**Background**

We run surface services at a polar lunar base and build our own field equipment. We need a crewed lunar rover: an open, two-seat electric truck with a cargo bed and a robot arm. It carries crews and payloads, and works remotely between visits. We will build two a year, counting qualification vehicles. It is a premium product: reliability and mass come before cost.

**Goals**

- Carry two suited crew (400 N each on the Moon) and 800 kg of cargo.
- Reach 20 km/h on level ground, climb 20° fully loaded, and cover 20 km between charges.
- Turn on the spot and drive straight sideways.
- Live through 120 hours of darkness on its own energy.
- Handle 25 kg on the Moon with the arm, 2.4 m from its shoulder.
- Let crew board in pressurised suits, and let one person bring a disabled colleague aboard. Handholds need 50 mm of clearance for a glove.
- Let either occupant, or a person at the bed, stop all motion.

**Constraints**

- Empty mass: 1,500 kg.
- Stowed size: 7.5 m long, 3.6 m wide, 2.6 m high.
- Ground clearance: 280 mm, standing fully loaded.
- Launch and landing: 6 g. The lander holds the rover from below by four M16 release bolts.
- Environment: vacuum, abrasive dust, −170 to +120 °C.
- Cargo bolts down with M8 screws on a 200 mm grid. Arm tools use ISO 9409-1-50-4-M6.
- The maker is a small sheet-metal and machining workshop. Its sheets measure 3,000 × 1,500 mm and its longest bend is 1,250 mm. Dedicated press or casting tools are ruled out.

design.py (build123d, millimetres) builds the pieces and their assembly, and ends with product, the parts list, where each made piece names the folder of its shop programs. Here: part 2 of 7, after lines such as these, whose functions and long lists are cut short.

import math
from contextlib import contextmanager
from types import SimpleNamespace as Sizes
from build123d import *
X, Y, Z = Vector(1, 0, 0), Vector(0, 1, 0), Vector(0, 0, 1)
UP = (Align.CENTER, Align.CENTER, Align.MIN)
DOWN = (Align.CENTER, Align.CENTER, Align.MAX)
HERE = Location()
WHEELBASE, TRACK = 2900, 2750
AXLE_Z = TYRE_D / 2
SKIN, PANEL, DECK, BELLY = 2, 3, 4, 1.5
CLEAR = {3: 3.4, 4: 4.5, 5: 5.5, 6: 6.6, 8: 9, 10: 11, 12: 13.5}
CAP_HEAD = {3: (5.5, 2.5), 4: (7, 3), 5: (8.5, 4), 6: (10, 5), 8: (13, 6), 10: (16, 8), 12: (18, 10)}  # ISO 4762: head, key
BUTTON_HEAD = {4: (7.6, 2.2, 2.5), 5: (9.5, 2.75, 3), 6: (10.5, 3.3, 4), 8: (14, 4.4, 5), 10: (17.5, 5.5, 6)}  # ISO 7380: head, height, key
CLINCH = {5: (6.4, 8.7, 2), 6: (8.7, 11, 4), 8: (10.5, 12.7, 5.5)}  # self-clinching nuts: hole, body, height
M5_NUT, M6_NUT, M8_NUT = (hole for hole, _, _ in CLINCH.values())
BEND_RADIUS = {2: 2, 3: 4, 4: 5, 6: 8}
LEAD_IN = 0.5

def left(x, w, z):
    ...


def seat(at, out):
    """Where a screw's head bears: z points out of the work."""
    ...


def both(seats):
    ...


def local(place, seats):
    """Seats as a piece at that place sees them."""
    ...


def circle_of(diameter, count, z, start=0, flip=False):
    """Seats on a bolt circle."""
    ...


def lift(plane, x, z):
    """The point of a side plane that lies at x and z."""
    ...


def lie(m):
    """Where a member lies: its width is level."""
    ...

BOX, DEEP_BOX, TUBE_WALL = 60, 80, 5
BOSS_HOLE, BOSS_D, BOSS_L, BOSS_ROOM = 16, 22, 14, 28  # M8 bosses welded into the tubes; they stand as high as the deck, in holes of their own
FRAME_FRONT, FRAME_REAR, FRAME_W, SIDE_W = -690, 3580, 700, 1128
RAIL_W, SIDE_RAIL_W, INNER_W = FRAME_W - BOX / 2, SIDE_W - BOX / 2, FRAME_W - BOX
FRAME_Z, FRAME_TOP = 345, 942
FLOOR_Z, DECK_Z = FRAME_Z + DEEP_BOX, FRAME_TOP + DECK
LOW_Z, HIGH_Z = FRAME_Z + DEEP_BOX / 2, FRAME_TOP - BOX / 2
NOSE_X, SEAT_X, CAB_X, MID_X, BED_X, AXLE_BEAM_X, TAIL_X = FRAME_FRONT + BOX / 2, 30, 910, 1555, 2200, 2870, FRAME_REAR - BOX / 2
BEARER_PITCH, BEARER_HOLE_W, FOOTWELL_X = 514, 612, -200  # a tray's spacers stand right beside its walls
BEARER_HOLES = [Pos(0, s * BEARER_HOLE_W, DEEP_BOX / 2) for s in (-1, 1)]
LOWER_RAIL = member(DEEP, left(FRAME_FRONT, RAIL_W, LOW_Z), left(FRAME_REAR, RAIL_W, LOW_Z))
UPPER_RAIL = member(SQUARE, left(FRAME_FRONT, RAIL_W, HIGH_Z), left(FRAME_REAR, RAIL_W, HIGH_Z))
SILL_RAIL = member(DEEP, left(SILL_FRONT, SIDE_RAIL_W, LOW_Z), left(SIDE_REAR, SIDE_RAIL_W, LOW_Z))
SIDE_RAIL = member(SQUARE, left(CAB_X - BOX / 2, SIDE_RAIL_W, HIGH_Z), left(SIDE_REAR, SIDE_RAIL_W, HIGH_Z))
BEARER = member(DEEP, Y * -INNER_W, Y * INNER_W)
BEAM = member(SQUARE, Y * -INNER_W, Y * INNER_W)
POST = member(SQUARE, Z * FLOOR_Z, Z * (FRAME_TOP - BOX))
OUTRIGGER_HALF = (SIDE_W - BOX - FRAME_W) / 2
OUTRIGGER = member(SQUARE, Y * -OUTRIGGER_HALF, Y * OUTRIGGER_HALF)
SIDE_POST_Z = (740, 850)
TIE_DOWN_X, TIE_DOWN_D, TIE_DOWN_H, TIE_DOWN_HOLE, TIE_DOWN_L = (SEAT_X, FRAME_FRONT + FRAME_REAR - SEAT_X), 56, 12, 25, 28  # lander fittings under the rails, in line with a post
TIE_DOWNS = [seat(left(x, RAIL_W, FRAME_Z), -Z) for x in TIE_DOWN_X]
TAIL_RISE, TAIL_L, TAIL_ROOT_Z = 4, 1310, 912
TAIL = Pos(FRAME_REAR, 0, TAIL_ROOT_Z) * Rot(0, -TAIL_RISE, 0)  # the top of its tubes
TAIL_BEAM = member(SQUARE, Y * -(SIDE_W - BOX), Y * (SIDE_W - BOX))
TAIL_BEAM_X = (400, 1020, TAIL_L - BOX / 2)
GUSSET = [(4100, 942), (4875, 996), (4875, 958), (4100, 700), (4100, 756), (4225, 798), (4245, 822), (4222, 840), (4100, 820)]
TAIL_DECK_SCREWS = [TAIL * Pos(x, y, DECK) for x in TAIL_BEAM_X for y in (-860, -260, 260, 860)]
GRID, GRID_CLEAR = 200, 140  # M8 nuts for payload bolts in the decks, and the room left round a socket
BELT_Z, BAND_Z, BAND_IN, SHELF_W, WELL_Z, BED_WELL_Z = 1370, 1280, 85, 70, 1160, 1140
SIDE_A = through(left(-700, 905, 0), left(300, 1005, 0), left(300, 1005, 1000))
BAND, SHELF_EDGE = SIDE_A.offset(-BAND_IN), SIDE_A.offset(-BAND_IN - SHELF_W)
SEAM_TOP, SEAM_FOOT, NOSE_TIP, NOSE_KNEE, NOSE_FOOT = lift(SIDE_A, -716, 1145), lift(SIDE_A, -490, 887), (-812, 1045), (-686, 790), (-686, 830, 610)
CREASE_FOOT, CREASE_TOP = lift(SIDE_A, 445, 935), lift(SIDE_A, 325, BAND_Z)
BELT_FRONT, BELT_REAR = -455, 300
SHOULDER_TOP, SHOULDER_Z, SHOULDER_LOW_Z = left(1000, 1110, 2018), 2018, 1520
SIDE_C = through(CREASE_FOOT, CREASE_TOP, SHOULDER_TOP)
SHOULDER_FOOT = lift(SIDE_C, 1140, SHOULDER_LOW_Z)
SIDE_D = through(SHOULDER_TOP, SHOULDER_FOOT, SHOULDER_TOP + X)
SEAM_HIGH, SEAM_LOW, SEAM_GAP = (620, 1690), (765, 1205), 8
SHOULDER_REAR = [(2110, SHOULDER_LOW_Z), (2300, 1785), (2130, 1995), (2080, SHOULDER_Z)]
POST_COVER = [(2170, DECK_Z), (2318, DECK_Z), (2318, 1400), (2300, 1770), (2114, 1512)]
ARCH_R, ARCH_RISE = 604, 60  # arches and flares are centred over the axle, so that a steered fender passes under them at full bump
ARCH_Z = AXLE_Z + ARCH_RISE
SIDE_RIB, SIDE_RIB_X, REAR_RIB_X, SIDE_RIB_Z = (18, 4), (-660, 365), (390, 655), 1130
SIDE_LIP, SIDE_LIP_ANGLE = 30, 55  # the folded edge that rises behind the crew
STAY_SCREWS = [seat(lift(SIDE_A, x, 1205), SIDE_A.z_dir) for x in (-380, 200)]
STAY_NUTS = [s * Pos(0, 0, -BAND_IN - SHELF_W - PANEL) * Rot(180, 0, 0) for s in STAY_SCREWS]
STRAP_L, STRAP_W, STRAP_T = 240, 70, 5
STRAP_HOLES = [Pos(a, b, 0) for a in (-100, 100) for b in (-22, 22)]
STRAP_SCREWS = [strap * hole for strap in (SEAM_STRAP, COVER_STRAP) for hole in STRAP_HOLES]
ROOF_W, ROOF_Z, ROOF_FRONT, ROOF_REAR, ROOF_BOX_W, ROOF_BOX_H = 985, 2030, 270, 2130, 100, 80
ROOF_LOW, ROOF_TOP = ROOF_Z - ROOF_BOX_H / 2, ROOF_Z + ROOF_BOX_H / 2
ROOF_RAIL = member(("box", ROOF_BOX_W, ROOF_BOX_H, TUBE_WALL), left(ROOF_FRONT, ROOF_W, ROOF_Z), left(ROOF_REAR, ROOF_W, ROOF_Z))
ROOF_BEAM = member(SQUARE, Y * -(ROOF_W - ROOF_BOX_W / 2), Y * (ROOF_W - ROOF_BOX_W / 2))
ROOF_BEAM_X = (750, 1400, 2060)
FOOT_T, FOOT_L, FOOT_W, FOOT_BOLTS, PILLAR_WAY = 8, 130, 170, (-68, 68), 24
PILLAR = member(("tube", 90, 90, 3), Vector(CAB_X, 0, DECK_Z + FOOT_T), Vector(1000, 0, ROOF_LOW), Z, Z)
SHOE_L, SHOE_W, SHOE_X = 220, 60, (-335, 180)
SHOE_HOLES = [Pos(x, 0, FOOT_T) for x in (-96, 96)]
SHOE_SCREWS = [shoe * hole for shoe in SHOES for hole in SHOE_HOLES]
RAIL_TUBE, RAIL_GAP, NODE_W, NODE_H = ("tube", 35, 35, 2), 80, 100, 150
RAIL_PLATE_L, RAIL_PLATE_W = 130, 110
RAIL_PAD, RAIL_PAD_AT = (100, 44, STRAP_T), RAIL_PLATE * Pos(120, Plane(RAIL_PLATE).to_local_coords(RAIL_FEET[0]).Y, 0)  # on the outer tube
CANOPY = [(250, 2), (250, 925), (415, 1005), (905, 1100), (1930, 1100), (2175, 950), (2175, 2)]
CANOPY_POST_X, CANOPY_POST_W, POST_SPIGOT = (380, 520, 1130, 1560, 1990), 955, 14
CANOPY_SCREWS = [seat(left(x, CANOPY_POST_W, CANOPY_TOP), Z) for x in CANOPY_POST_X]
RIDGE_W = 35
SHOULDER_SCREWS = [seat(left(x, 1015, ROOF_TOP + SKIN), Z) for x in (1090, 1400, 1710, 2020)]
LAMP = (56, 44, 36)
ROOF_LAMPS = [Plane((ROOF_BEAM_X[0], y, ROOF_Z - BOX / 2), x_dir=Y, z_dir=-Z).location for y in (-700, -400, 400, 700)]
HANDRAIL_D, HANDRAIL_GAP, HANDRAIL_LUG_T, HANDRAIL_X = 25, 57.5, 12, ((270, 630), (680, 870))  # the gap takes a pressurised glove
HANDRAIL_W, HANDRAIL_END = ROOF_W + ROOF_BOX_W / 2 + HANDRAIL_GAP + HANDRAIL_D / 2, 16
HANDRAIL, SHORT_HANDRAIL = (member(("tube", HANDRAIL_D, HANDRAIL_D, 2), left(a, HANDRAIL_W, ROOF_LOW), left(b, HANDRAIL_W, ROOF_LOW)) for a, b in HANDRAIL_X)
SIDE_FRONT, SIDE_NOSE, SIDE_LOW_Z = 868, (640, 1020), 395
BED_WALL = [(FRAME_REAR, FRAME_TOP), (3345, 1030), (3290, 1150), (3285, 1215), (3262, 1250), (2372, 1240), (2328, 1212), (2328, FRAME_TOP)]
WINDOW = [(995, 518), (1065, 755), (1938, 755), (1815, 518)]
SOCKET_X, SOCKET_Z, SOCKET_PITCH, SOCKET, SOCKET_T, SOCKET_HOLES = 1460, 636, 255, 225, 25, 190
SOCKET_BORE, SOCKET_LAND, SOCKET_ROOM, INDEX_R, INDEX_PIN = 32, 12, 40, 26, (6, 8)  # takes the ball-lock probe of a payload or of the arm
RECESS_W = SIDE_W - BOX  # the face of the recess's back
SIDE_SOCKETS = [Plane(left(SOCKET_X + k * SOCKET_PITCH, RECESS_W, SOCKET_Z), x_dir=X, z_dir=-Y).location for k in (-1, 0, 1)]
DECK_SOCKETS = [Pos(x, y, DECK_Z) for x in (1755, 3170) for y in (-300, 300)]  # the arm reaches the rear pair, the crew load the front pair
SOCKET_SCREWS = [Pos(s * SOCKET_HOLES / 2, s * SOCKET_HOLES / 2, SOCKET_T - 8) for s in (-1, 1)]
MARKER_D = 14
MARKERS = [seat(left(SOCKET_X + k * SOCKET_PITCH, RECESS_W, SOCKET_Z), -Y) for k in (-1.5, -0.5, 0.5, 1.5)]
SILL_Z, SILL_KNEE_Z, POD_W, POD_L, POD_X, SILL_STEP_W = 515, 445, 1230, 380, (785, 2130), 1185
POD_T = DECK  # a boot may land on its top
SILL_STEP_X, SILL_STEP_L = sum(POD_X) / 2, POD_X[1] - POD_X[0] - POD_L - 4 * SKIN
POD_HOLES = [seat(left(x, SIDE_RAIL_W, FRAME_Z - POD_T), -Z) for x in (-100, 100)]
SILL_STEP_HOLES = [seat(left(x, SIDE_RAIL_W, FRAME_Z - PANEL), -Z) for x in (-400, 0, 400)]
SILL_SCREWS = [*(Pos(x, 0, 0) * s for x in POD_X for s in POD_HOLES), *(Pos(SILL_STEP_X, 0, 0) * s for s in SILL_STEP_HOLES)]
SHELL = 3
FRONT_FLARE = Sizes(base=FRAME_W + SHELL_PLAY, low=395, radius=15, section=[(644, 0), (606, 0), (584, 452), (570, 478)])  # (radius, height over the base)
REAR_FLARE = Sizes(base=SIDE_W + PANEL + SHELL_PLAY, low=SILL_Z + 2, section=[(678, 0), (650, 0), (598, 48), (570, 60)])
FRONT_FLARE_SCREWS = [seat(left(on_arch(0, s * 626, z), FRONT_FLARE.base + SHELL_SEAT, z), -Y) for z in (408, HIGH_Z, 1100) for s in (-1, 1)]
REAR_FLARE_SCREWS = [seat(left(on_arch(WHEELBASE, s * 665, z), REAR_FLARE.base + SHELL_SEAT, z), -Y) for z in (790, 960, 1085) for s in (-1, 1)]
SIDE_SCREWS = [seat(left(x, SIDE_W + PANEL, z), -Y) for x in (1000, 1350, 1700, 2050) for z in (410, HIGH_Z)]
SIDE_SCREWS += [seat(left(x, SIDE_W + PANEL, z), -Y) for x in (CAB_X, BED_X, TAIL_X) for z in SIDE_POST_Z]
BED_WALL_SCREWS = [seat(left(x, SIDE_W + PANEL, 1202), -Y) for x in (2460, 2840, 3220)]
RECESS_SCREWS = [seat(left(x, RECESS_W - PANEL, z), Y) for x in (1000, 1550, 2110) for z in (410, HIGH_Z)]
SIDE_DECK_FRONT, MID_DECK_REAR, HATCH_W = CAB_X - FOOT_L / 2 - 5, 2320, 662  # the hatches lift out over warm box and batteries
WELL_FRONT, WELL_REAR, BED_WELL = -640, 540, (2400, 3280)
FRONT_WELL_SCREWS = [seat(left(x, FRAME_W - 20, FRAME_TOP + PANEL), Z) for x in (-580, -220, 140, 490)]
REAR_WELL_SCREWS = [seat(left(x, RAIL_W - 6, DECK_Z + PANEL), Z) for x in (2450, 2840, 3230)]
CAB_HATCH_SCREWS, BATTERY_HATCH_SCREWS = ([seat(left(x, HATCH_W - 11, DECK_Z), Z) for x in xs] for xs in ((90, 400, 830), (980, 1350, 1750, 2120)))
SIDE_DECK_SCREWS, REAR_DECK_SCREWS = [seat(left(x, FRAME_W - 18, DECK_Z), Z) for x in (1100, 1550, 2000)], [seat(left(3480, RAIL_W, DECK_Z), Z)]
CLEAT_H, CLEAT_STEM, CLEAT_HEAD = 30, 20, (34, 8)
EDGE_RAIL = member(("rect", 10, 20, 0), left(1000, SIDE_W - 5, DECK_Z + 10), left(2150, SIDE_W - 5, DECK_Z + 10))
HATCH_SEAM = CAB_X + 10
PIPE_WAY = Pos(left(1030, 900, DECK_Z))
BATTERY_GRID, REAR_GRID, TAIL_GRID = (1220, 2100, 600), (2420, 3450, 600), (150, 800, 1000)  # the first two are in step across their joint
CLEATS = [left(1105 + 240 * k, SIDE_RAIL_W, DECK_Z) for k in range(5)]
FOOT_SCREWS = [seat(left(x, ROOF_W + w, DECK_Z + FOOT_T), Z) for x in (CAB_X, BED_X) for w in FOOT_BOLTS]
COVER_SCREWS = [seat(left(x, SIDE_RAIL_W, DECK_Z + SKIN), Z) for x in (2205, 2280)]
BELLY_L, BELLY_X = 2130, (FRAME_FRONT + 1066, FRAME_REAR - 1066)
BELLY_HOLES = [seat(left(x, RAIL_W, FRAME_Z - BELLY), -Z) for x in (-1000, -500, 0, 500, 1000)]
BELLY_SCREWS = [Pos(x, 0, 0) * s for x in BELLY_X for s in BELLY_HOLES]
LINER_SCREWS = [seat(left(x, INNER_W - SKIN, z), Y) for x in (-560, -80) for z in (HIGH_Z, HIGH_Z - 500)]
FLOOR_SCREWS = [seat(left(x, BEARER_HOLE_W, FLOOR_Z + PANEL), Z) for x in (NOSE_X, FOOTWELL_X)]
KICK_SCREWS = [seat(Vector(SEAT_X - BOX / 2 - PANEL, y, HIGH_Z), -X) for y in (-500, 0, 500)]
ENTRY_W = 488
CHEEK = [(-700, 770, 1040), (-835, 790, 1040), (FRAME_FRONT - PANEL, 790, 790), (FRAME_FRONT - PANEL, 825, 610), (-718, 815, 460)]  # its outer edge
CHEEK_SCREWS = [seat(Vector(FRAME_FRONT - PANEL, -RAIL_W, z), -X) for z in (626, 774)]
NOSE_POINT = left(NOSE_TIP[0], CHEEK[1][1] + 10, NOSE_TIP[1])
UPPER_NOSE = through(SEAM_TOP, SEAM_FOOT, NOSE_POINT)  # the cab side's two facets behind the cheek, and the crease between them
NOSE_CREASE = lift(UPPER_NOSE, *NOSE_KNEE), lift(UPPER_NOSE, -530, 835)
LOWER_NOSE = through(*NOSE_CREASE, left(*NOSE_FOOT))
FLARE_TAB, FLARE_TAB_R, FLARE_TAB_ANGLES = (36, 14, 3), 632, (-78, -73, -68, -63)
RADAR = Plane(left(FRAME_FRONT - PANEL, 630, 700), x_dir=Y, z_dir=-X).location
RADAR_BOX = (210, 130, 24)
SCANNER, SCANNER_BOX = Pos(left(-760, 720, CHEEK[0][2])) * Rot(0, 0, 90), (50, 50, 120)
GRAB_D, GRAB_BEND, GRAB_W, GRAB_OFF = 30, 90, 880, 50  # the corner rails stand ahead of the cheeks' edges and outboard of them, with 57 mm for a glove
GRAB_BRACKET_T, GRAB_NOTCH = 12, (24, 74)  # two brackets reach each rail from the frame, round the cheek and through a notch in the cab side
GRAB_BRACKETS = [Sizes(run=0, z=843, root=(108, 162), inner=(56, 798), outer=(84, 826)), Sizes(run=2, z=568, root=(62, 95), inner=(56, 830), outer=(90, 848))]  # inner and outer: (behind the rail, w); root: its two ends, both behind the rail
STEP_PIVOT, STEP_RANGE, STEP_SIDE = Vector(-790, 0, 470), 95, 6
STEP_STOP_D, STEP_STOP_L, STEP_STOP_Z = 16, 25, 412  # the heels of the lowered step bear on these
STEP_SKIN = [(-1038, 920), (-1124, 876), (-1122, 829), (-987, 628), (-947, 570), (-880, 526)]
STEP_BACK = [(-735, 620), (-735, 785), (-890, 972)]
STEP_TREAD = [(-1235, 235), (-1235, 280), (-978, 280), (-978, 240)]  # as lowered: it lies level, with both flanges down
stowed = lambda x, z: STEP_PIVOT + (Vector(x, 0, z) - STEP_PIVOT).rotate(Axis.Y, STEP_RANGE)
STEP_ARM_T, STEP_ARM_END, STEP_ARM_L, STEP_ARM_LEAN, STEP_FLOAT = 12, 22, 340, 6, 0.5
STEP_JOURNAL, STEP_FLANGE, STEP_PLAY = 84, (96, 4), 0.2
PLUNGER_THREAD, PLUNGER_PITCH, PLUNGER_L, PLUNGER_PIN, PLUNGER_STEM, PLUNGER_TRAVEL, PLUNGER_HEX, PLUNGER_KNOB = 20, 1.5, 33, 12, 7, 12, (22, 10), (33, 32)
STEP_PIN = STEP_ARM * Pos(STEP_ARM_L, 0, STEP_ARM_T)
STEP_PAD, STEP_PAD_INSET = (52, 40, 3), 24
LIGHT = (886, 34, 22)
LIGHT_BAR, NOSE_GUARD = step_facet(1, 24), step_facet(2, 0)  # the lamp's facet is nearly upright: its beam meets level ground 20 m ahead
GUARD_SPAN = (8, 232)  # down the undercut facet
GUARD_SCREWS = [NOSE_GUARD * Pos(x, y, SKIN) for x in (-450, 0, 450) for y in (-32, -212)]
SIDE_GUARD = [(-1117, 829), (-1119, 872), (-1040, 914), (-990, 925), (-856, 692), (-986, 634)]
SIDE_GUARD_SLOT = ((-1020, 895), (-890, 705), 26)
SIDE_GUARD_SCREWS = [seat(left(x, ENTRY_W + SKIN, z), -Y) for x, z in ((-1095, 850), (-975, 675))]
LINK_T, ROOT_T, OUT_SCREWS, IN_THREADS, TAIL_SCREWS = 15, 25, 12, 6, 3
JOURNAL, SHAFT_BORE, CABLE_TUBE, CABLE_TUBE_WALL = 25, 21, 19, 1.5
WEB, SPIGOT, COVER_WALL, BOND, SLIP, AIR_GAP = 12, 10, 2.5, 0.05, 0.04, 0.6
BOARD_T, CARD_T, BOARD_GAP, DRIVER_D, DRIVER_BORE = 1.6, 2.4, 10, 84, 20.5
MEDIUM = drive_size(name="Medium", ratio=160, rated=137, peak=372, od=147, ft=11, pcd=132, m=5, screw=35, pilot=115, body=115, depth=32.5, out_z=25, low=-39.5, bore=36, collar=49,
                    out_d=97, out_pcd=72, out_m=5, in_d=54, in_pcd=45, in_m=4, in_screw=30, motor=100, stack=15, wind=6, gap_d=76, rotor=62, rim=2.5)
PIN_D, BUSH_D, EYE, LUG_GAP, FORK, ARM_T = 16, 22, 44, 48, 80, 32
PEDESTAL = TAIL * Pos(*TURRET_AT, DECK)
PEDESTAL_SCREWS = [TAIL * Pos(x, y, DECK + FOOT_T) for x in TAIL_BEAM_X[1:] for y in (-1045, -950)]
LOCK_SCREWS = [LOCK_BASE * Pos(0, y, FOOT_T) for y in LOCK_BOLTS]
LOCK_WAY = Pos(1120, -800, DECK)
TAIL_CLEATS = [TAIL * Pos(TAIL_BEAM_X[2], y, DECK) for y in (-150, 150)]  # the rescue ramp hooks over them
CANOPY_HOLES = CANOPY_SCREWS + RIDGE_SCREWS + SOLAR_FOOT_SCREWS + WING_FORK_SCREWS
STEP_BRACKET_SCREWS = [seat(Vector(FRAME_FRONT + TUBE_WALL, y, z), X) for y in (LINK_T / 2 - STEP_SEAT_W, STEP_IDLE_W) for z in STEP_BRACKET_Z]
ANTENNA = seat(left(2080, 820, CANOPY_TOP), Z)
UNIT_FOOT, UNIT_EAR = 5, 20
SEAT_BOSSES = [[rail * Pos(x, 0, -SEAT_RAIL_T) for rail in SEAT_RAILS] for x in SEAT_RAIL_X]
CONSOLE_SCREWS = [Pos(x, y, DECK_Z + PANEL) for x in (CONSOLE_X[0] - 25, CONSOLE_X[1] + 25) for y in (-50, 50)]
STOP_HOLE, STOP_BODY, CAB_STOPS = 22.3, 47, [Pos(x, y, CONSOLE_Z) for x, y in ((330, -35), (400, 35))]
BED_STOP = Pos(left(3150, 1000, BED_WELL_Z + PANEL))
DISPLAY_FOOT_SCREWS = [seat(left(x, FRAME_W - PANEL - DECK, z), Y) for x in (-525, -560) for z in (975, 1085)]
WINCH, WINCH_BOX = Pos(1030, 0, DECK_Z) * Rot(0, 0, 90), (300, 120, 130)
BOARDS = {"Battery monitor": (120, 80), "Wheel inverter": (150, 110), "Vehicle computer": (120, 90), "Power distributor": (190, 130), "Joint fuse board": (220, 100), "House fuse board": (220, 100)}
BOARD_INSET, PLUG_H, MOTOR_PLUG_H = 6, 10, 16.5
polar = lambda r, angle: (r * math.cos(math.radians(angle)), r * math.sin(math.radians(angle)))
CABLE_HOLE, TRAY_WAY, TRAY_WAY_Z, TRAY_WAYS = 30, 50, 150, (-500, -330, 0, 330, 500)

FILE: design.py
CONSOLE_WAY, WINCH_WAY, CANOPY_CABLE_HOLE = Pos(280, 0, DECK_Z), Pos(1030, -215, DECK_Z), (750, -200)
KICK_WAYS = [seat((SEAT_X - BOX / 2 - PANEL, y, FLOOR_Z + 50), -X) for y in (-590, 590)]


def feet(at, size):
    """The seats of a bought unit's two screws."""
    return [at * Pos(s * (size[0] + UNIT_EAR) / 2, 0, UNIT_FOOT) for s in (-1, 1)]


def board_holes(name):
    return [Pos(x * (BOARDS[name][0] / 2 - BOARD_INSET), y * (BOARDS[name][1] / 2 - BOARD_INSET), CARD_T) for x in (-1, 1) for y in (-1, 1)]


def flange_seats(s, z):
    return circle_of(s.pcd, s.screws, z, 180 / s.screws)


def output_seats(s, z):
    return circle_of(s.out_pcd, OUT_SCREWS, z, 180 / OUT_SCREWS)


def lead_way(tail, z):
    """Where the motor's leads pass the web and the brake."""
    return Rot(0, 0, 30) * Pos(tail.pcd / 2, 0, z)


def cover_seats(s):
    return [Rot(0, 0, 60 + 360 * k / TAIL_SCREWS) * seat((s.tail.cover / 2, 0, SPIGOT / 2), X) for k in range(TAIL_SCREWS)]


# Materials and finishes
EXTRUDED, SHEET, STRONG = "aluminium 6061-T6", "aluminium 5052-H32", "aluminium 7075-T6"
TITANIUM = "titanium grade 2"
COLLAR_STEEL = "stainless steel 420"  # shrinks and grows with the reducer's output, in which the collar is bonded
WHITE, GREY, FRAME_GREY, BLACK = "#d5d8dc paint", "#8d949b paint", "#4a4f55 paint", "#26282c paint"
GOLD, TOOL_BLUE, CAP_GREY, BARE = "#b8892c paint", "#566b80 paint", "#484c53 paint", "aluminium"


class Bow(Vector):
    """A point that an outline passes in an arc."""


def outline(points):
    """The flat face inside these points."""
    ring, edges, k = [p if isinstance(p, Vector) else Vector(p) for p in (*points, points[0])], [], 0
    while k < len(points):
        step = 2 if isinstance(ring[k + 1], Bow) else 1
        edges.append(Edge.make_three_point_arc(*ring[k:k + 3]) if step == 2 else Edge.make_line(*ring[k:k + 2]))
        k += step
    return Face(Wire(edges))


def plate(points, thickness, way=Z):
    """Adds a flat piece of that outline."""
    extrude(outline(points), amount=thickness, dir=way)


def flange(a, b, way, length, inset=0):
    """The outline of a flange on the edge from a to b."""
    along = (b - a).normalized()
    out = (way - along * way.dot(along)).normalized() * length
    a, b = a + along * inset, b - along * inset
    return [a, b, b + out, a + out]


def strip(section, along):
    """The facets of a folded section that runs along a vector."""
    return [[a, b, b + along, a + along] for a, b in zip(section, section[1:])]


def fold(t, out, *facets):
    """Adds a sheet folded to these facets, with the usual inside radius. They outline one of its faces, the first looks toward out, and each shares an edge with an earlier one."""
    sides = lambda f: list(zip(f, [*f[1:], f[0]]))
    turning = [sum((a.cross(b) for a, b in sides(f)), Vector()).normalized() for f in facets]
    normals, faces, bends = [turning[0] * math.copysign(1, turning[0].dot(out))], [outline(f) for f in facets], []

    def shared(a, b, c, d):
        e = (b - a).normalized()
        low, high = sorted(((c - a).dot(e), (d - a).dot(e)))
        return max((c - a).cross(e).length, (d - a).cross(e).length) < 1e-4 and min(high, (b - a).length) - max(low, 0) > 1

    for k in range(1, len(facets)):
        j, a, b, c, d = next((j, a, b, c, d) for j in range(k) for a, b in sides(facets[k]) for c, d in sides(facets[j]) if shared(a, b, c, d))
        leaves, enters = -turning[j].cross(d - c).normalized(), turning[k].cross(b - a).normalized()
        angle, axis, convex = leaves.get_angle(enters), leaves.cross(enters).normalized(), enters.dot(normals[j]) < 0
        normals.append(normals[j].rotate(Axis((0, 0, 0), axis), angle))
        radius = BEND_RADIUS[t] + t * convex
        setback = radius * math.tan(math.radians(angle / 2))
        for i, p, q, inward in ((j, c, d, -leaves), (k, a, b, enters)):
            faces[i] = (faces[i] - outline(flange(p - inward, q - inward, inward, setback + 1, -6 * setback))).face()
        bends.append((j, k, a - leaves * setback, a + enters * setback, leaves, enters, axis, angle, -radius if convex else radius))
    solids = [Solid.extrude(face, normal * -t) for face, normal in zip(faces, normals)]
    for j, k, start, end, leaves, enters, axis, angle, radius in bends:
        reach = [[(Vector(v) - start).dot(axis) for v in faces[i].vertices() if abs((Vector(v) - p).dot(way)) < 1e-4] for i, p, way in ((j, start, leaves), (k, end, enters))]
        root = flange(start + axis * max(map(min, reach)), start + axis * min(map(max, reach)), -normals[j], t)
        solids.append(Solid.revolve(outline(root), angle, Axis(start + normals[j] * radius, axis)))
    add(solids[0].fuse(*solids[1:], tol=1e-4) if bends else solids[0])


def drill(seats, d, depth=14):
    """Cuts a hole under each seat."""
    with Locations(*seats):
        Cylinder(d / 2, depth, align=DOWN, mode=Mode.SUBTRACT)


def turned(points, chamfers=()):
    """Adds a round piece from its half section of (radius, z); the corners numbered in chamfers get a lead-in."""
    corners, section = [Vector(r, 0, z) for r, z in points], []
    for k, p in enumerate(corners):
        section += [p + (corners[n % len(corners)] - p).normalized() * LEAD_IN for n in (k - 1, k + 1)] if k in chamfers else [p]
    revolve(outline(section), Axis.Z)


def ring(outer, inner, z0, z1):
    """Adds a plain ring of these diameters."""
    turned([(inner / 2, z0), (outer / 2, z0), (outer / 2, z1), (inner / 2, z1)])


def block(a, b, mode=Mode.ADD):
    """Adds the box between two opposite corners."""
    a, b = Vector(a), Vector(b)
    with Locations((a + b) / 2):
        Box(*(abs(v) for v in b - a), mode=mode)


def tube(member, place=HERE):
    """Adds a sawn member along z, with its mitres."""
    kind, w, h, wall = member.section
    length, over = (member.b - member.a).length, 2 * max(w, h)
    with BuildSketch(Plane(place).offset(-over)) as section:
        if kind == "tube":
            Circle(w / 2)
            Circle(w / 2 - wall, mode=Mode.SUBTRACT)
        elif kind == "rect":
            Rectangle(w, h)
        elif kind == "box":
            Rectangle(w, h)
            Rectangle(w - 2 * wall, h - 2 * wall, mode=Mode.SUBTRACT)
        else:
            Rectangle(w, h, align=(Align.CENTER, Align.MIN))
            with Locations((0, wall)):
                Rectangle(w - 2 * wall, h, align=(Align.CENTER, Align.MIN), mode=Mode.SUBTRACT)
    extrude(section.sketch, amount=length + 2 * over, dir=Plane(place).z_dir)
    for z, cut, keep in ((0, member.cuts[0], Keep.TOP), (length, member.cuts[1], Keep.BOTTOM)):
        way = Plane(lie(member)).to_local_coords(member.a + cut) if cut else Z
        split(bisect_by=Plane(place * Plane((0, 0, z), z_dir=way * math.copysign(1, way.Z)).location), keep=keep)


def sawn(m, holes=(), in_place=False):
    """A frame member with its holes, as (seats, diameter)."""
    with BuildPart() as piece:
        tube(m, lie(m) if in_place else HERE)
        for seats, d in holes:
            drill(seats if in_place else local(lie(m), seats), d, BOX if d == PILLAR_WAY else 16)
    return piece.part


def make_left_lower_rail():
    return sawn(LOWER_RAIL, [(BELLY_SCREWS + FRONT_FLARE_SCREWS + LINER_SCREWS, 5), (TIE_DOWNS, TIE_DOWN_HOLE)], True)


def make_left_upper_rail():
    return sawn(UPPER_RAIL, [(FRONT_WELL_SCREWS + REAR_WELL_SCREWS + CAB_HATCH_SCREWS + BATTERY_HATCH_SCREWS + SIDE_DECK_SCREWS + REAR_DECK_SCREWS + FRONT_FLARE_SCREWS + LINER_SCREWS, 5)], True)


def make_left_sill_rail():
    return sawn(SILL_RAIL, [(SILL_SCREWS + SIDE_SCREWS + RECESS_SCREWS, 5)], True)


def make_left_side_rail():
    return sawn(SIDE_RAIL, [(SIDE_SCREWS + RECESS_SCREWS + COVER_SCREWS, 5), ([Pos(p) for p in CLEATS], BOSS_HOLE)], True)


def make_bearer():
    return sawn(BEARER, [(BEARER_HOLES, 5)])


def make_tray_bearer():
    return sawn(BEARER, [(BEARER_HOLES, BOSS_HOLE)])


def make_nose_bearer():
    seats = local(Pos(NOSE_X, 0, LOW_Z), STEP_BRACKET_SCREWS)
    return sawn(BEARER, [(BEARER_HOLES, 5), (seats, CLEAR[8]), ([s * Pos(0, 0, BOX - TUBE_WALL) for s in seats], 18)])  # the screws go in through the rear wall


def make_frame_boss():
    spigot = BOSS_HOLE / 2 - 0.1
    with BuildPart() as boss:
        turned([(0, -BOSS_L), (spigot, -BOSS_L), (spigot, -DECK), (BOSS_D / 2, -DECK), (BOSS_D / 2, 0), (0, 0)], (1, 4))
        drill([HERE], 8, BOSS_L)
    return boss.part


def make_step_stop():
    with BuildPart() as stop:
        turned([(0, 0), (STEP_STOP_D / 2, 0), (STEP_STOP_D / 2, STEP_STOP_L), (0, STEP_STOP_L)], (2,))
    return stop.part


def seat_beam(x, bosses, holes=()):
    at = Pos(x, 0, HIGH_Z)
    return sawn(BEAM, [(local(at, bosses), BOSS_HOLE), *((local(at, seats), d) for seats, d in holes)])


def make_seat_beam():
    return seat_beam(SEAT_X, SEAT_BOSSES[0], [(KICK_SCREWS, 5)])


def make_cab_beam():
    return seat_beam(CAB_X, SEAT_BOSSES[1])


def make_nose_post():
    return sawn(POST, [(local(Pos(NOSE_X, -RAIL_W, 0), CHEEK_SCREWS), 5)])


def make_side_post():
    return sawn(POST, [([seat(Vector(0, -BOX / 2, z), -Y) for z in SIDE_POST_Z], 5)])


def make_pillar_outrigger():
    return sawn(OUTRIGGER, [([Pos(0, FRAME_W + OUTRIGGER_HALF - ROOF_W - w, BOX / 2) for w in FOOT_BOLTS], BOSS_HOLE), ([Pos(0, FRAME_W + OUTRIGGER_HALF - ROOF_W, BOX / 2)], PILLAR_WAY)])


def tail_beam(k, bosses=()):
    at = TAIL * Pos(TAIL_BEAM_X[k], 0, -BOX / 2)
    return sawn(TAIL_BEAM, [(local(at, TAIL_DECK_SCREWS), 5), *([(local(at, bosses), BOSS_HOLE)] if bosses else [])])


def tail_bosses(k):
    """The bosses of the second and the last tail beam, at the level of the deck."""
    return [s * Pos(0, 0, -FOOT_T) for s in (PEDESTAL_SCREWS[:2] if k == 1 else PEDESTAL_SCREWS[2:] + LOCK_SCREWS)] + TAIL_CLEATS * (k == 2)


def make_tail_gusset():
    with BuildPart() as gusset:
        plate([(Bow if k == 6 else Vector)(x, 0, z) for k, (x, z) in enumerate(GUSSET)], DECK, -Y)
    return gusset.part


def make_tie_down():
    spigot = TIE_DOWN_HOLE / 2 - 0.1
    with BuildPart() as fitting:  # takes the lander's M16 release bolt from below; its flange is welded all round
        turned([(0, -TIE_DOWN_L), (spigot, -TIE_DOWN_L), (spigot, 0), (TIE_DOWN_D / 2, 0), (TIE_DOWN_D / 2, TIE_DOWN_H), (0, TIE_DOWN_H)], (1, 4))
        Hole(16 / 2)
    return fitting.part


def grid(x0, x1, w, z=DECK_Z, avoid=DECK_SOCKETS):
    """Seats of the payload grid in a field."""
    xs = [x0 + GRID * k for k in range(int((x1 - x0) // GRID) + 1)]
    spots = [Vector(x, GRID * (k + 0.5), z) for x in xs for k in range(-int(w // GRID), int(w // GRID))]
    return [Pos(p) for p in spots if all(max(abs(p.X - a.position.X), abs(p.Y - a.position.Y)) > GRID_CLEAR for a in avoid)]


def make_cab_hatch():
    with BuildPart() as deck:
        block((SEAT_X - BOX / 2, -HATCH_W, FRAME_TOP), (HATCH_SEAM - 1, HATCH_W, DECK_Z))
        drill(both(CAB_HATCH_SCREWS), CLEAR[5])
        drill(SEAT_BOSSES[0] + SEAT_BOSSES[1], BOSS_ROOM)
        drill(CONSOLE_SCREWS, M5_NUT)
        drill([CONSOLE_WAY], CABLE_HOLE)
    return deck.part


def make_battery_hatch():
    with BuildPart() as deck:
        block((HATCH_SEAM + 1, -HATCH_W, FRAME_TOP), (MID_DECK_REAR, HATCH_W, DECK_Z))
        drill(both(BATTERY_HATCH_SCREWS), CLEAR[5])
        drill([at * s for at in DECK_SOCKETS for s in SOCKET_SCREWS], M6_NUT, 30)
        drill(feet(WINCH, WINCH_BOX), M8_NUT)
        drill(grid(*BATTERY_GRID), M8_NUT)
        drill([WINCH_WAY], CABLE_HOLE)
    return deck.part


def make_side_deck():
    with BuildPart() as deck:  # turned over, it serves the right side
        block(left(SIDE_DECK_FRONT, SIDE_W, FRAME_TOP), left(MID_DECK_REAR, HATCH_W + 2, DECK_Z))
        drill(SIDE_DECK_SCREWS + COVER_SCREWS, CLEAR[5])
        drill(FOOT_SCREWS + [Pos(p) for p in CLEATS], BOSS_ROOM)
        drill([Pos(left(CAB_X, ROOF_W, DECK_Z)), PIPE_WAY], CABLE_HOLE)
    return deck.part


def make_rear_deck():
    with BuildPart() as deck:
        block((MID_DECK_REAR + 2, -FRAME_W, FRAME_TOP), (FRAME_REAR, FRAME_W, DECK_Z))
        drill(both(REAR_DECK_SCREWS + REAR_WELL_SCREWS), CLEAR[5])
        drill([at * s for at in DECK_SOCKETS for s in SOCKET_SCREWS], M6_NUT, 30)
        drill(grid(*REAR_GRID), M8_NUT)
    return deck.part


def make_tail_deck():
    with BuildPart() as deck:
        block((6, -SIDE_W, 0), (TAIL_L, SIDE_W, DECK))
        drill(local(TAIL, TAIL_DECK_SCREWS), CLEAR[5])
        drill(local(TAIL, tail_bosses(1) + tail_bosses(2)), BOSS_ROOM)
        drill(grid(*TAIL_GRID, DECK, ()), M8_NUT)
        drill([*local(TAIL, [PEDESTAL]), LOCK_WAY], CABLE_HOLE)
    return deck.part


def make_belly_shield():
    with BuildPart() as belly:
        block((-BELLY_L / 2, -FRAME_W, FRAME_Z - BELLY), (BELLY_L / 2, FRAME_W, FRAME_Z))
        drill(both(BELLY_HOLES), CLEAR[5])
        with BuildSketch(Plane.XY.offset(FRAME_Z)):  # open round the tie-downs
            with Locations(*((TIE_DOWN_X[0] - BELLY_X[0], s * FRAME_W) for s in (-1, 1))):
                SlotCenterToCenter(BOX, TIE_DOWN_D + 16, rotation=90)
        extrude(amount=-BELLY, mode=Mode.SUBTRACT)
    return belly.part


def make_footwell():
    kick, w = SEAT_X - BOX / 2 - PANEL, BEARER_HOLE_W + 12
    with BuildPart() as floor:
        fold(PANEL, Z, *strip([left(NOSE_X - 16, w, FLOOR_Z + PANEL), left(kick, w, FLOOR_Z + PANEL), left(kick, w, FRAME_TOP - 2)], Y * 2 * w))
        drill(both(FLOOR_SCREWS) + KICK_SCREWS, CLEAR[5])
        drill(KICK_WAYS, CABLE_HOLE)
    return floor.part


def make_footwell_liner():
    with BuildPart() as liner:
        block(left(NOSE_X + BOX / 2 + 10, INNER_W, FLOOR_Z - 30), left(SEAT_X - BOX / 2 - 10, INNER_W - SKIN, FRAME_TOP - 4))
        block(left(FOOTWELL_X - BOX / 2 - 3, INNER_W, FRAME_Z), left(FOOTWELL_X + BOX / 2 + 3, INNER_W - SKIN, FLOOR_Z + 3), Mode.SUBTRACT)
        drill(LINER_SCREWS, CLEAR[5])
    return liner.part


def make_left_front_well():
    foot = [left(WELL_FRONT, HATCH_W + 3, FRAME_TOP), left(WELL_FRONT, FRAME_W, FRAME_TOP), left(WELL_FRONT, FRAME_W, WELL_Z)]
    along = X * (WELL_REAR - WELL_FRONT)
    knee = [lift(SHELF_EDGE, x, WELL_Z) for x in (WELL_FRONT, WELL_REAR)]
    top = [lift(SHELF_EDGE, x, BELT_Z - SKIN - PANEL) for x in (BELT_FRONT + 5, BELT_REAR)]
    with BuildPart() as well:
        fold(PANEL, -Z, *strip(foot, along), [foot[2], foot[2] + along, knee[1], knee[0]], [knee[0], knee[1], top[1], top[0]], flange(*top, -Y, SHELF_W - 8))
        drill(SHOE_SCREWS, M6_NUT, 20)
        drill(DISPLAY_FOOT_SCREWS + FRONT_FLARE_SCREWS[-2:], M5_NUT)
        drill(FRONT_WELL_SCREWS + STAY_NUTS, CLEAR[5])
    return well.part


def make_left_rear_well():
    x0, x1 = BED_WELL
    section = [left(x0, INNER_W + 5, DECK_Z), left(x0, FRAME_W, DECK_Z), left(x0, FRAME_W, BED_WELL_Z), left(x0, SIDE_W, BED_WELL_Z), left(x0, SIDE_W, 1225)]
    with BuildPart() as well:
        fold(PANEL, -Z, *strip(section, X * (x1 - x0 - 30)))
        drill(REAR_WELL_SCREWS, CLEAR[5])
        drill(BED_WALL_SCREWS, M5_NUT)
        drill([BED_STOP], STOP_HOLE)
    return well.part


def arch(plane, *angles):
    """Three points of the front wheel arch on a side plane, by their angles from upright."""
    a, b, c = (lift(plane, ARCH_R * math.sin(math.radians(v)), ARCH_Z + ARCH_R * math.cos(math.radians(v))) for v in angles)
    return [a, Bow(*b), c]


def make_left_cab_side():
    knee, below = NOSE_CREASE
    band = [lift(SIDE_A, -560, BAND_Z), CREASE_TOP, lift(BAND, BELT_REAR, BELT_Z), lift(BAND, BELT_FRONT, BELT_Z)]
    bracket, down, (wide, deep) = Plane(bracket_place(0, -1)), (knee - NOSE_POINT).normalized(), GRAB_NOTCH
    mouth = NOSE_POINT + down * (bracket.origin - NOSE_POINT).dot(bracket.z_dir) / down.dot(bracket.z_dir)
    back = UPPER_NOSE.z_dir.cross(bracket.z_dir).normalized()
    back *= math.copysign(deep, back.X)
    notch = [mouth - down * wide / 2, mouth - down * wide / 2 + back, mouth + down * wide / 2 + back, mouth + down * wide / 2]
    rise = [lift(SIDE_C, *SEAM_HIGH), lift(SIDE_C, 312, 1378)]
    up = (rise[1] - rise[0]).cross(SIDE_C.z_dir).normalized()
    lip = up * math.copysign(math.cos(math.radians(SIDE_LIP_ANGLE)), up.Z) - SIDE_C.z_dir * math.sin(math.radians(SIDE_LIP_ANGLE))
    with BuildPart() as side:
        fold(SKIN, -Y,
             [SEAM_TOP, SEAM_FOOT, *arch(SIDE_A, -47, 0, 41), CREASE_FOOT, CREASE_TOP, band[0]],
             [band[0], band[1] + (band[0] - band[1]).normalized() * 20, *band[2:]],
             flange(band[3], band[2], Y, SHELF_W - 2),
             [SEAM_FOOT, SEAM_TOP, NOSE_POINT, *notch, knee, below],
             [below, knee, left(*NOSE_FOOT), lift(LOWER_NOSE, -612, 600), Bow(*lift(LOWER_NOSE, -585, 715))],
             [CREASE_TOP, CREASE_FOOT, lift(SIDE_C, *SEAM_LOW), *rise],
             flange(*rise, lip, SIDE_LIP, 15))
        drill(STRAP_SCREWS + STAY_SCREWS, CLEAR[5])
        drill(SHOE_SCREWS, CLEAR[6])
    return side.part


def make_left_shoulder_panel():
    front = [lift(SIDE_C, x + SEAM_GAP, z + 4) for x, z in (SEAM_HIGH, SEAM_LOW)]
    rear = [lift(SIDE_D, *p) for p in SHOULDER_REAR]
    crown = [left(x, ROOF_W + ROOF_BOX_W / 2 + 12, ROOF_TOP + SKIN) for x in (SHOULDER_TOP.X + 45, rear[-1].X - 20)]
    with BuildPart() as panel:
        fold(SKIN, -Y,
             [SHOULDER_TOP, SHOULDER_FOOT, *rear],
             [SHOULDER_TOP, *front, SHOULDER_FOOT],
             [SHOULDER_TOP + X * 15, rear[-1], crown[1], crown[0]],
             flange(*crown, Y, 50),
             flange(SHOULDER_FOOT, rear[0], Y, 40, 20))
        drill(STRAP_SCREWS + SHOULDER_SCREWS, CLEAR[5])
    return panel.part


def make_left_post_cover():
    face = [lift(SIDE_D, *p) for p in POST_COVER]
    with BuildPart() as cover:
        fold(SKIN, -Y, face, flange(face[0], face[1], Y, 55, 10), flange(face[0], face[4], Y, 70, 20))
        drill(STRAP_SCREWS + COVER_SCREWS, CLEAR[5])
    return cover.part


def make_seam_strap():
    with BuildPart() as strap:
        block((-STRAP_L / 2, -STRAP_W / 2, -SKIN - STRAP_T), (STRAP_L / 2, STRAP_W / 2, -SKIN))
        fillet(strap.edges().filter_by(Axis.Z), 5)
        drill(STRAP_HOLES, 5)
    return strap.part


def standoff(d, length, thread, depth):
    """A round post along z, tapped at both ends."""
    with BuildPart() as post:
        turned([(0, 0), (d / 2, 0), (d / 2, length), (0, length)], (1, 2))
        drill([Pos(0, 0, length), Rot(180, 0, 0)], thread, depth)
    return post.part


def sleeve(outer, inner, length):
    """A spacer along z."""
    with BuildPart() as spacer:
        ring(outer, inner, 0, length)
    return spacer.part


def make_left_body_side():
    w, r = SIDE_W + PANEL, ARCH_R
    side = [left(SIDE_FRONT, w, FRAME_TOP), left(SIDE_FRONT, w, SIDE_LOW_Z), left(WHEELBASE - r, w, SIDE_LOW_Z), left(WHEELBASE - r, w, ARCH_Z), Bow(WHEELBASE, -w, ARCH_Z + r),
            left(WHEELBASE + r, w, ARCH_Z), left(WHEELBASE + r, w, AXLE_Z), left(FRAME_REAR, w, AXLE_Z), *(left(x, w, z) for x, z in BED_WALL)]
    with BuildPart() as panel:
        fold(PANEL, -Y, side, [side[0], Vector(side[0].X, -w, SILL_Z + 3), left(*SIDE_NOSE, SILL_Z + 3), left(*SIDE_NOSE, FRAME_TOP)])
        with BuildSketch(Plane.XZ.offset(w)):
            window = Polygon(*WINDOW[::-1], align=None)
            fillet(window.vertices(), 10)
        extrude(amount=-PANEL, mode=Mode.SUBTRACT)
        drill(SIDE_SCREWS + BED_WALL_SCREWS, CLEAR[5])
        drill(REAR_FLARE_SCREWS, M5_NUT)
    return panel.part


def make_recess_back():
    with BuildPart() as back:
        block(left(CAB_X + BOX / 2 + 30, RECESS_W, SIDE_LOW_Z), left(BED_X - BOX / 2 - 30, RECESS_W - PANEL, FRAME_TOP - 10))
        drill(RECESS_SCREWS, CLEAR[5])
        drill([at * s for at in SIDE_SOCKETS for s in SOCKET_SCREWS], M6_NUT, 30)
        drill(MARKERS, MARKER_D)
    return back.part


def make_recess_hood():
    (x0, low), (x1, high), (x2, _), (x3, _) = WINDOW
    with BuildPart() as hood:
        fold(SKIN, -Z, *strip([left(x0 - 4, RECESS_W, low), left(x1 - 2, RECESS_W, high + 2), left(x2 + 4, RECESS_W, high + 2), left(x3 + 45, RECESS_W, low + 10)], Y * -(BOX - 1)))
    return hood.part

def make_payload_socket():
    with BuildPart() as socket:
        Box(SOCKET, SOCKET, SOCKET_T, align=UP)
        chamfer(socket.edges().filter_by(Axis.Z), 6)
        with BuildSketch(Plane.XY.offset(SOCKET_T)):
            Circle(72)
            Circle(32, mode=Mode.SUBTRACT)
        extrude(amount=-6, mode=Mode.SUBTRACT)
        with BuildSketch(Plane.XY.offset(SOCKET_T)):  # four lightening pockets
            with PolarLocations(62, 4, start_angle=45):
                SlotOverall(56, 26, rotation=90)
        extrude(amount=-20, mode=Mode.SUBTRACT)
        drill([Pos(0, 0, SOCKET_T)], SOCKET_BORE, SOCKET_T)
        drill([Rot(180, 0, 0)], SOCKET_ROOM, SOCKET_T - SOCKET_LAND)  # a probe's balls lock behind this shoulder
        drill(circle_of(2 * INDEX_R, 4, SOCKET_T), INDEX_PIN[0] + 0.1, SOCKET_T)  # for its index pin
        drill([Pos(0, 0, 8) * s for s in SOCKET_SCREWS], 11, 8)
        drill(SOCKET_SCREWS, CLEAR[6], SOCKET_T)
    return socket.part


def sill_section(w, top, t, x=0):
    return [left(x, SIDE_W + PANEL + 1, top), left(x, w, top), left(x, w, SILL_KNEE_Z), left(x, SIDE_W + 12, FRAME_Z - t), left(x, SIDE_W - BOX + 8, FRAME_Z - t)]


def make_sill_pod():
    with BuildPart() as pod:
        fold(POD_T, Z, *strip(sill_section(POD_W, SILL_Z, POD_T, -POD_L / 2), X * POD_L))
        drill(POD_HOLES, CLEAR[5])
    return pod.part


def make_sill_pod_end():
    section = sill_section(POD_W, SILL_Z, POD_T)
    with BuildPart() as end:
        plate([*section[:4], Vector(0, section[0].Y, section[3].Z)], SKIN, X)
        fillet(end.edges().filter_by(Axis.X).group_by(Axis.Y)[0], BEND_RADIUS[POD_T] + POD_T)
    return end.part


def make_sill_step():
    with BuildPart() as step:
        fold(PANEL, Z, *strip(sill_section(SILL_STEP_W, SILL_Z - 15, PANEL, -SILL_STEP_L / 2 + 1), X * (SILL_STEP_L - 2)))
        drill(SILL_STEP_HOLES, CLEAR[5])
    return step.part


def make_cleat():
    (head, t), bore = CLEAT_HEAD, CLEAR[8] / 2
    with BuildPart() as cleat:  # a lashing's loop lies under its head
        turned([(bore, 0), (CLEAT_STEM / 2, 0), (CLEAT_STEM / 2, CLEAT_H - t), (head / 2, CLEAT_H - t), (head / 2, CLEAT_H), (bore, CLEAT_H)], (1, 3, 4))
    return cleat.part


def make_edge_rail():
    return sawn(EDGE_RAIL)


def make_side_rib():
    return slab(SIDE_RIB_X[1] - SIDE_RIB_X[0], *SIDE_RIB)


def make_rear_rib():
    return slab(REAR_RIB_X[1] - REAR_RIB_X[0], *SIDE_RIB)


def pad(length, width, thickness):
    with BuildPart() as piece:
        with BuildSketch():
            RectangleRounded(length, width, width / 8)
        extrude(amount=thickness)
    return piece.part


def make_flare_tab():
    return pad(*FLARE_TAB)


def make_rail_pad():
    return pad(*RAIL_PAD)


def make_step_pad():
    return pad(*STEP_PAD)


def make_handrail():
    return sawn(HANDRAIL)


def make_short_handrail():
    return sawn(SHORT_HANDRAIL)


def make_handrail_lug():
    root, r = ROOF_W + ROOF_BOX_W / 2 - HANDRAIL_W, HANDRAIL_D / 2 + 9
    with BuildPart() as lug:  # x runs outboard and y up
        plate([(root, 5), polar(r, 250), Bow(*polar(r, 340)), polar(r, 55), (root, ROOF_BOX_H - 5)], HANDRAIL_LUG_T)
        Hole(HANDRAIL_D / 2 + 0.1)
    return lug.part


def arch_line(section, radius=10, drop=30):
    """The face of a formed arch that lies on the tool, as (radius, height) with rounded corners; it runs on past both trimmed edges."""
    (r0, _), *between, (r1, top) = section
    with BuildLine() as line:
        FilletPolyline((r0 - 5 + drop, -drop), (r0 - 5, 0), *between, (r1, top), (r1 - 1.5 * drop, top + drop), radius=radius)
    return line.wire()


def arch_solid(face, legs):
    """A section swung over the wheel, with straight legs. The axle is z and the top is +y."""
    section = Plane.XZ * face
    leg = Solid.extrude(section, Y * -abs(legs))
    return Solid.revolve(section, 180, Axis.Z).fuse(leg, mirror(leg, Plane.YZ, mode=Mode.PRIVATE))


def formed_arch(section, low, seats, half=None, radius=10):
    """A shell formed over a tool along z and trimmed; low: the height of its lower edge over the axle; half: its half length, if less than its radius."""
    (r0, _), (r1, top) = section[0], section[-1]
    line = arch_line(section, radius)
    with BuildPart() as shell:
        add(arch_solid(Face(line.offset_2d(SHELL, side=Side.RIGHT)), 150))
        block((-(half or r0), low, 0), (half or r0, r0, top), Mode.INTERSECT)
        drill(seats, CLEAR[5], 2 * SHELL)
    return shell.part


def flare_place(flare, x, side):
    return Plane((x, side * flare.base, ARCH_Z), x_dir=X * -side, z_dir=Y * side).location


def make_front_flare():
    return formed_arch(FRONT_FLARE.section, FRONT_FLARE.low - ARCH_Z, local(flare_place(FRONT_FLARE, 0, -1), FRONT_FLARE_SCREWS), radius=FRONT_FLARE.radius)


def make_rear_flare():
    return formed_arch(REAR_FLARE.section, REAR_FLARE.low - ARCH_Z, local(flare_place(REAR_FLARE, WHEELBASE, -1), REAR_FLARE_SCREWS))


def make_left_roof_rail():
    ways = [left(PILLAR.b.X, ROOF_W, ROOF_LOW), left(ROOF_BEAM_X[0], ROOF_W - ROOF_BOX_W / 2, ROOF_Z)]
    return sawn(ROOF_RAIL, [(SHOULDER_SCREWS, 5), ([Pos(s.position.X, s.position.Y, ROOF_TOP) for s in CANOPY_SCREWS], POST_SPIGOT), ([seat(ways[0], -Z), seat(ways[1], Y)], 25)], True)


def roof_beam(lamps):
    at = Pos(ROOF_BEAM_X[0], 0, ROOF_Z)
    holes = [([Pos(0, s * RIDGE_W, BOX / 2) for s in (-1, 1)], POST_SPIGOT)]
    if lamps:
        holes += [(local(at, [s for lamp in ROOF_LAMPS for s in feet(lamp, LAMP)]), 5), (local(at, ROOF_LAMPS), 9), ([Pos(0, s * CANOPY_CABLE_HOLE[1], BOX / 2) for s in (-1, 1)], 25)]
    return sawn(ROOF_BEAM, holes)


def make_rail_plate():
    with BuildPart() as pad:
        Box(RAIL_PLATE_L, RAIL_PLATE_W, STRAP_T, align=UP)
        fillet(pad.edges().filter_by(Axis.Z), 8)
        drill(feet(Pos(0, 0, STRAP_T), LAMP), 5)
        drill([Pos(0, 0, STRAP_T)], 9)  # cable way
    return pad.part


def canopy_post(length):
    with BuildPart() as post:  # its spigot locates it in the tube for welding
        turned([(0, -TUBE_WALL), (POST_SPIGOT / 2 - 0.1, -TUBE_WALL), (POST_SPIGOT / 2 - 0.1, 0), (13, 0), (13, length), (0, length)], (1, 3, 4))
        drill([Pos(0, 0, length)], 8, 22)
    return post.part


def make_pillar_foot():
    with BuildPart() as foot:
        Box(FOOT_L, FOOT_W, FOOT_T, align=UP)
        fillet(foot.edges().filter_by(Axis.Z), 10)
        drill([Pos(0, y, FOOT_T) for y in FOOT_BOLTS], CLEAR[8])
        drill([Pos(0, 0, FOOT_T)], CABLE_HOLE)
    return foot.part


def make_rail_shoe():
    with BuildPart() as shoe:
        Box(SHOE_L, SHOE_W, FOOT_T, align=UP)
        fillet(shoe.edges().filter_by(Axis.Z), 8)
        drill(SHOE_HOLES, CLEAR[6])
    return shoe.part


def make_rail_node():
    with BuildPart() as node:
        Box(FOOT_T, NODE_W, NODE_H, align=(Align.MAX, Align.CENTER, Align.CENTER))
        fillet(node.edges().filter_by(Axis.X), 8)
    return node.part


def canopy_layer(thickness, hole):
    with BuildPart() as layer:
        plate([(x, -w, 0) for x, w in CANOPY], thickness)
        fillet([e for e in layer.edges().filter_by(Axis.Z) if e.center().Y < -100], 60)
        drill([Pos(s.position.X, s.position.Y, thickness) for s in CANOPY_HOLES + [ANTENNA]], hole, thickness)
        drill([Pos(*CANOPY_CABLE_HOLE, thickness)], CABLE_HOLE, thickness)
    return layer.part


def make_left_cheek():
    edge = [left(*p) for p in CHEEK]
    inner = [Vector(p.X, -ENTRY_W - 7, p.Z) for p in edge]
    facets = [[edge[k], edge[k + 1], inner[k + 1], inner[k]] for k in (2, 1, 0, 3)]
    with BuildPart() as cheek:
        fold(PANEL, -X, *facets)
        drill(CHEEK_SCREWS, CLEAR[5])
        drill(feet(RADAR, RADAR_BOX) + feet(SCANNER, SCANNER_BOX), M5_NUT)
        drill([RADAR * Pos(60, 0, 0), SCANNER], 18)  # cable ways
    return cheek.part


def make_step_skin():
    w = ENTRY_W - STEP_SIDE
    facets = strip([left(x, w, z) for x, z in STEP_SKIN], Y * 2 * w)
    with BuildPart() as skin:
        fold(PANEL, -X, *facets[2::-1], *facets[3:])
        drill(feet(LIGHT_BAR, LIGHT) + GUARD_SCREWS, M5_NUT)
        drill([LIGHT_BAR], 13)  # cable way
    return skin.part


def make_step_tread():
    w = ENTRY_W - STEP_SIDE
    facets = strip([stowed(x, z) - Y * w for x, z in STEP_TREAD], Y * 2 * w)
    with BuildPart() as tread:
        fold(PANEL, X, facets[1], facets[0], facets[2])
    return tread.part


def step_side(driven):
    hub = 66
    around = [Vector(STEP_PIVOT.X + hub * math.cos(math.radians(a)), 0, STEP_PIVOT.Z + hub * math.sin(math.radians(a))) for a in (270, 325, 20)]
    heel = [stowed(FRAME_FRONT - STEP_STOP_L, STEP_STOP_Z + dz) for dz in (-10, 10)]
    with BuildPart() as side:
        plate([*(Vector(x, 0, z) for x, z in STEP_SKIN), *heel, around[0], Bow(*around[1]), around[2], *(Vector(x, 0, z) for x, z in STEP_BACK)], STEP_SIDE, -Y)
        centre = Plane(STEP_PIVOT - Y * STEP_SIDE, x_dir=X, z_dir=-Y).location
        drill([centre], STEP_JOURNAL + STEP_PLAY if driven else CLEAR[12])
        drill([Pos(0, ENTRY_W - STEP_SIDE, 0) * s for s in SIDE_GUARD_SCREWS], 5)
        if driven:
            drill([Pos(STEP_PIN.position.X, 0, STEP_PIN.position.Z) * seat(Y * -STEP_SIDE, -Y)], PLUNGER_PIN + STEP_PLAY)
    return side.part


def make_step_arm():
    hub, end = MEDIUM.out_d / 2 + 2, STEP_ARM_END
    with BuildPart() as arm:
        plate([polar(hub, 75), Bow(-hub, 0), polar(hub, -75), (STEP_ARM_L - 4 * end, -end), (STEP_ARM_L, -end), Bow(STEP_ARM_L + end, 0), (STEP_ARM_L, end), (STEP_ARM_L - 4 * end, end)], STEP_ARM_T)
        output_holes(MEDIUM, STEP_ARM_T)
        counterbores(output_seats(MEDIUM, STEP_ARM_T)[::2], MEDIUM.out_m, STEP_ARM_T)
        drill([Pos(STEP_ARM_L, 0, STEP_ARM_T)], PLUNGER_THREAD, STEP_ARM_T)
    return arm.part


def make_step_journal():
    (rim, t), neck, spigot, bore = STEP_FLANGE, STEP_SIDE + 2 * STEP_FLOAT, (MEDIUM.collar - SLIP) / 2, CABLE_TUBE / 2
    with BuildPart() as journal:
        turned([(bore, -3), (spigot, -3), (spigot, 0), (STEP_JOURNAL / 2, 0), (STEP_JOURNAL / 2, neck), (rim / 2, neck), (rim / 2, neck + t), (bore, neck + t)], (1, 3, 6))
        drill(output_seats(MEDIUM, neck + t)[1::2], CLEAR[MEDIUM.out_m], neck + t)
    return journal.part


def make_plunger_body():
    across, high = PLUNGER_HEX
    with BuildPart() as body:
        turned([(0, -PLUNGER_L), (PLUNGER_THREAD / 2, -PLUNGER_L), (PLUNGER_THREAD / 2, 0), (0, 0)], (1,))
        with BuildSketch():
            RegularPolygon(across / 2, 6, major_radius=False)
        extrude(amount=high)
        Hole(PLUNGER_STEM / 2 + 0.03)
        drill([seat(Z * -PLUNGER_L, -Z)], PLUNGER_PIN + 0.06, PLUNGER_L)
    return body.part


def make_plunger_pin():
    tip, low, (knob, high) = -PLUNGER_L - PLUNGER_TRAVEL, PLUNGER_HEX[1], PLUNGER_KNOB
    with BuildPart() as pin:
        turned([(0, tip), (PLUNGER_PIN / 2, tip), (PLUNGER_PIN / 2, -PLUNGER_TRAVEL), (PLUNGER_STEM / 2, -PLUNGER_TRAVEL), (PLUNGER_STEM / 2, low),
                (0.3 * knob, low), (0.3 * knob, low + 0.4 * high), (knob / 2, low + 0.6 * high), (knob / 2, low + high), (0, low + high)], (1,))
        fillet(pin.edges().group_by(Axis.Z)[-1], 6)
    return pin.part


def make_nose_guard():
    with BuildPart() as guard:
        block((-ENTRY_W + 8, -GUARD_SPAN[0], 0), (ENTRY_W - 8, -GUARD_SPAN[1], SKIN))
        fillet(guard.edges().filter_by(Axis.Z), 6)
        drill(local(NOSE_GUARD, GUARD_SCREWS), CLEAR[5])
    return guard.part


def make_side_guard():
    a, b, width = SIDE_GUARD_SLOT
    with BuildPart() as guard:
        plate([left(x, ENTRY_W, z) for x, z in SIDE_GUARD], SKIN, -Y)
        with BuildSketch(Plane.XZ.offset(ENTRY_W)):
            SlotCenterPoint((Vector(a) + Vector(b)) / 2, a, width)
        extrude(amount=SKIN, mode=Mode.SUBTRACT)
        drill(SIDE_GUARD_SCREWS, CLEAR[5])
    return guard.part


def grab_path():
    """The corner rail's middle line: it follows the cheek's three front facets."""
    edge = [left(x, GRAB_W, z) for x, _, z in CHEEK[1:]]
    ways = [(b - a).normalized() for a, b in zip(edge, edge[1:])]
    outs = [Y.cross(w) for w in ways]
    outs = [outs[0], *((a + b) / (1 + a.dot(b)) for a, b in zip(outs, outs[1:])), outs[-1]]
    return [p + out * GRAB_OFF for p, out in zip(edge, outs)]


def bracket_place(k, side):
    """A bracket lies square to its run of the rail, with x toward the body and y outboard."""
    a, b = grab_path()[GRAB_BRACKETS[k].run:][:2]
    x, _, z = a + (b - a) * (GRAB_BRACKETS[k].z - a.Z) / (b.Z - a.Z)
    behind = (b - a).cross(Y)
    return Plane((x, side * GRAB_W, z), x_dir=behind, z_dir=behind.cross(Y * side)).location


def rail_bracket(s):
    r = GRAB_D / 2
    corners = [(s.root[0], FRAME_W), (s.root[1], FRAME_W), s.outer, (2 * r, GRAB_W), (0, GRAB_W), (-r, GRAB_W - r - 4), s.inner]
    with BuildPart() as bracket:
        plate([(x, w - GRAB_W, -GRAB_BRACKET_T / 2) for x, w in corners], GRAB_BRACKET_T)
        Cylinder(r, GRAB_BRACKET_T, mode=Mode.SUBTRACT)  # the rail's saddle
    return bracket.part


def make_corner_rail():
    with BuildPart() as rail:
        with BuildLine() as path:
            FilletPolyline(*grab_path(), radius=GRAB_BEND)
        with BuildSketch(Plane(path.wire() @ 0, z_dir=path.wire() % 0)):
            Circle(GRAB_D / 2)
            Circle(GRAB_D / 2 - PANEL, mode=Mode.SUBTRACT)
        sweep(path=path.wire())
    return rail.part


def socket_screw(d, length, button=False):
    head, high, key = BUTTON_HEAD[d] if button else (CAP_HEAD[d][0], d, CAP_HEAD[d][1])
    crown = [(head / 2, 0.15 * high), Bow(0.39 * head, 0.68 * high), (0.62 * key, high)] if button else [(head / 2, 0.9 * d), (head / 2 - 0.1 * d, high)]
    with BuildPart() as screw:
        section = [(0, -length), (0.38 * d, -length), (d / 2, 0.12 * d - length), (d / 2, 0), (head / 2, 0), *crown, (0, high)]
        revolve(outline([Bow(p.X, 0, p.Y) if isinstance(p, Bow) else Vector(p[0], 0, p[1]) for p in section]), Axis.Z)
        with BuildSketch(Plane.XY.offset(high)):
            RegularPolygon(key / 2, 6, major_radius=False)
        extrude(amount=-0.55 * high, mode=Mode.SUBTRACT)
    return screw.part


def shoulder_screw(length):
    with BuildPart() as screw:  # ISO 7379, 16 with M12
        turned([(0, -length - 18), (6, -length - 18), (6, -length), (PIN_D / 2 - 0.02, -length), (PIN_D / 2 - 0.02, 0), (12, 0), (12, 11), (0, 11)], (1, 6))
        with BuildSketch(Plane.XY.offset(11)):
            RegularPolygon(4, 6, major_radius=False)
        extrude(amount=-6, mode=Mode.SUBTRACT)
    return screw.part


def clinch_nut(d):
    hole, body, high = CLINCH[d]
    with BuildPart() as nut:
        turned([(d / 2, -0.9), (hole / 2, -0.9), (hole / 2, 0), (body / 2, 0), (body / 2, high), (d / 2, high)])
    return nut.part


def hex_nut(d, across, high):
    with BuildPart() as nut:
        with BuildSketch():
            RegularPolygon(across / 2, 6, major_radius=False)
        extrude(amount=high)
        Hole(d / 2)
    return nut.part


def dowel(d, length):
    with BuildPart() as pin:  # ISO 2338
        turned([(0, 0), (d / 2, 0), (d / 2, length), (0, length)], (1, 2))
    return pin.part


def make_wing_screw():
    with BuildPart() as screw:
        turned([(0, -16), (4, -16), (4, 0), (8, 0), (6.5, 10), (0, 10)], (1,))
        plate([(x, -1.5, z) for x, z in ((-6, 2), (6, 2), (19, 11), (17, 20), (10, 20), (4, 10), (-4, 10), (-10, 20), (-17, 20), (-19, 11))], 3, Y)
    return screw.part


def bearing_ring(size, outer):
    bore, od, width, middle = size
    return sleeve(od, middle + 0.5, width) if outer else sleeve(middle, bore, width)
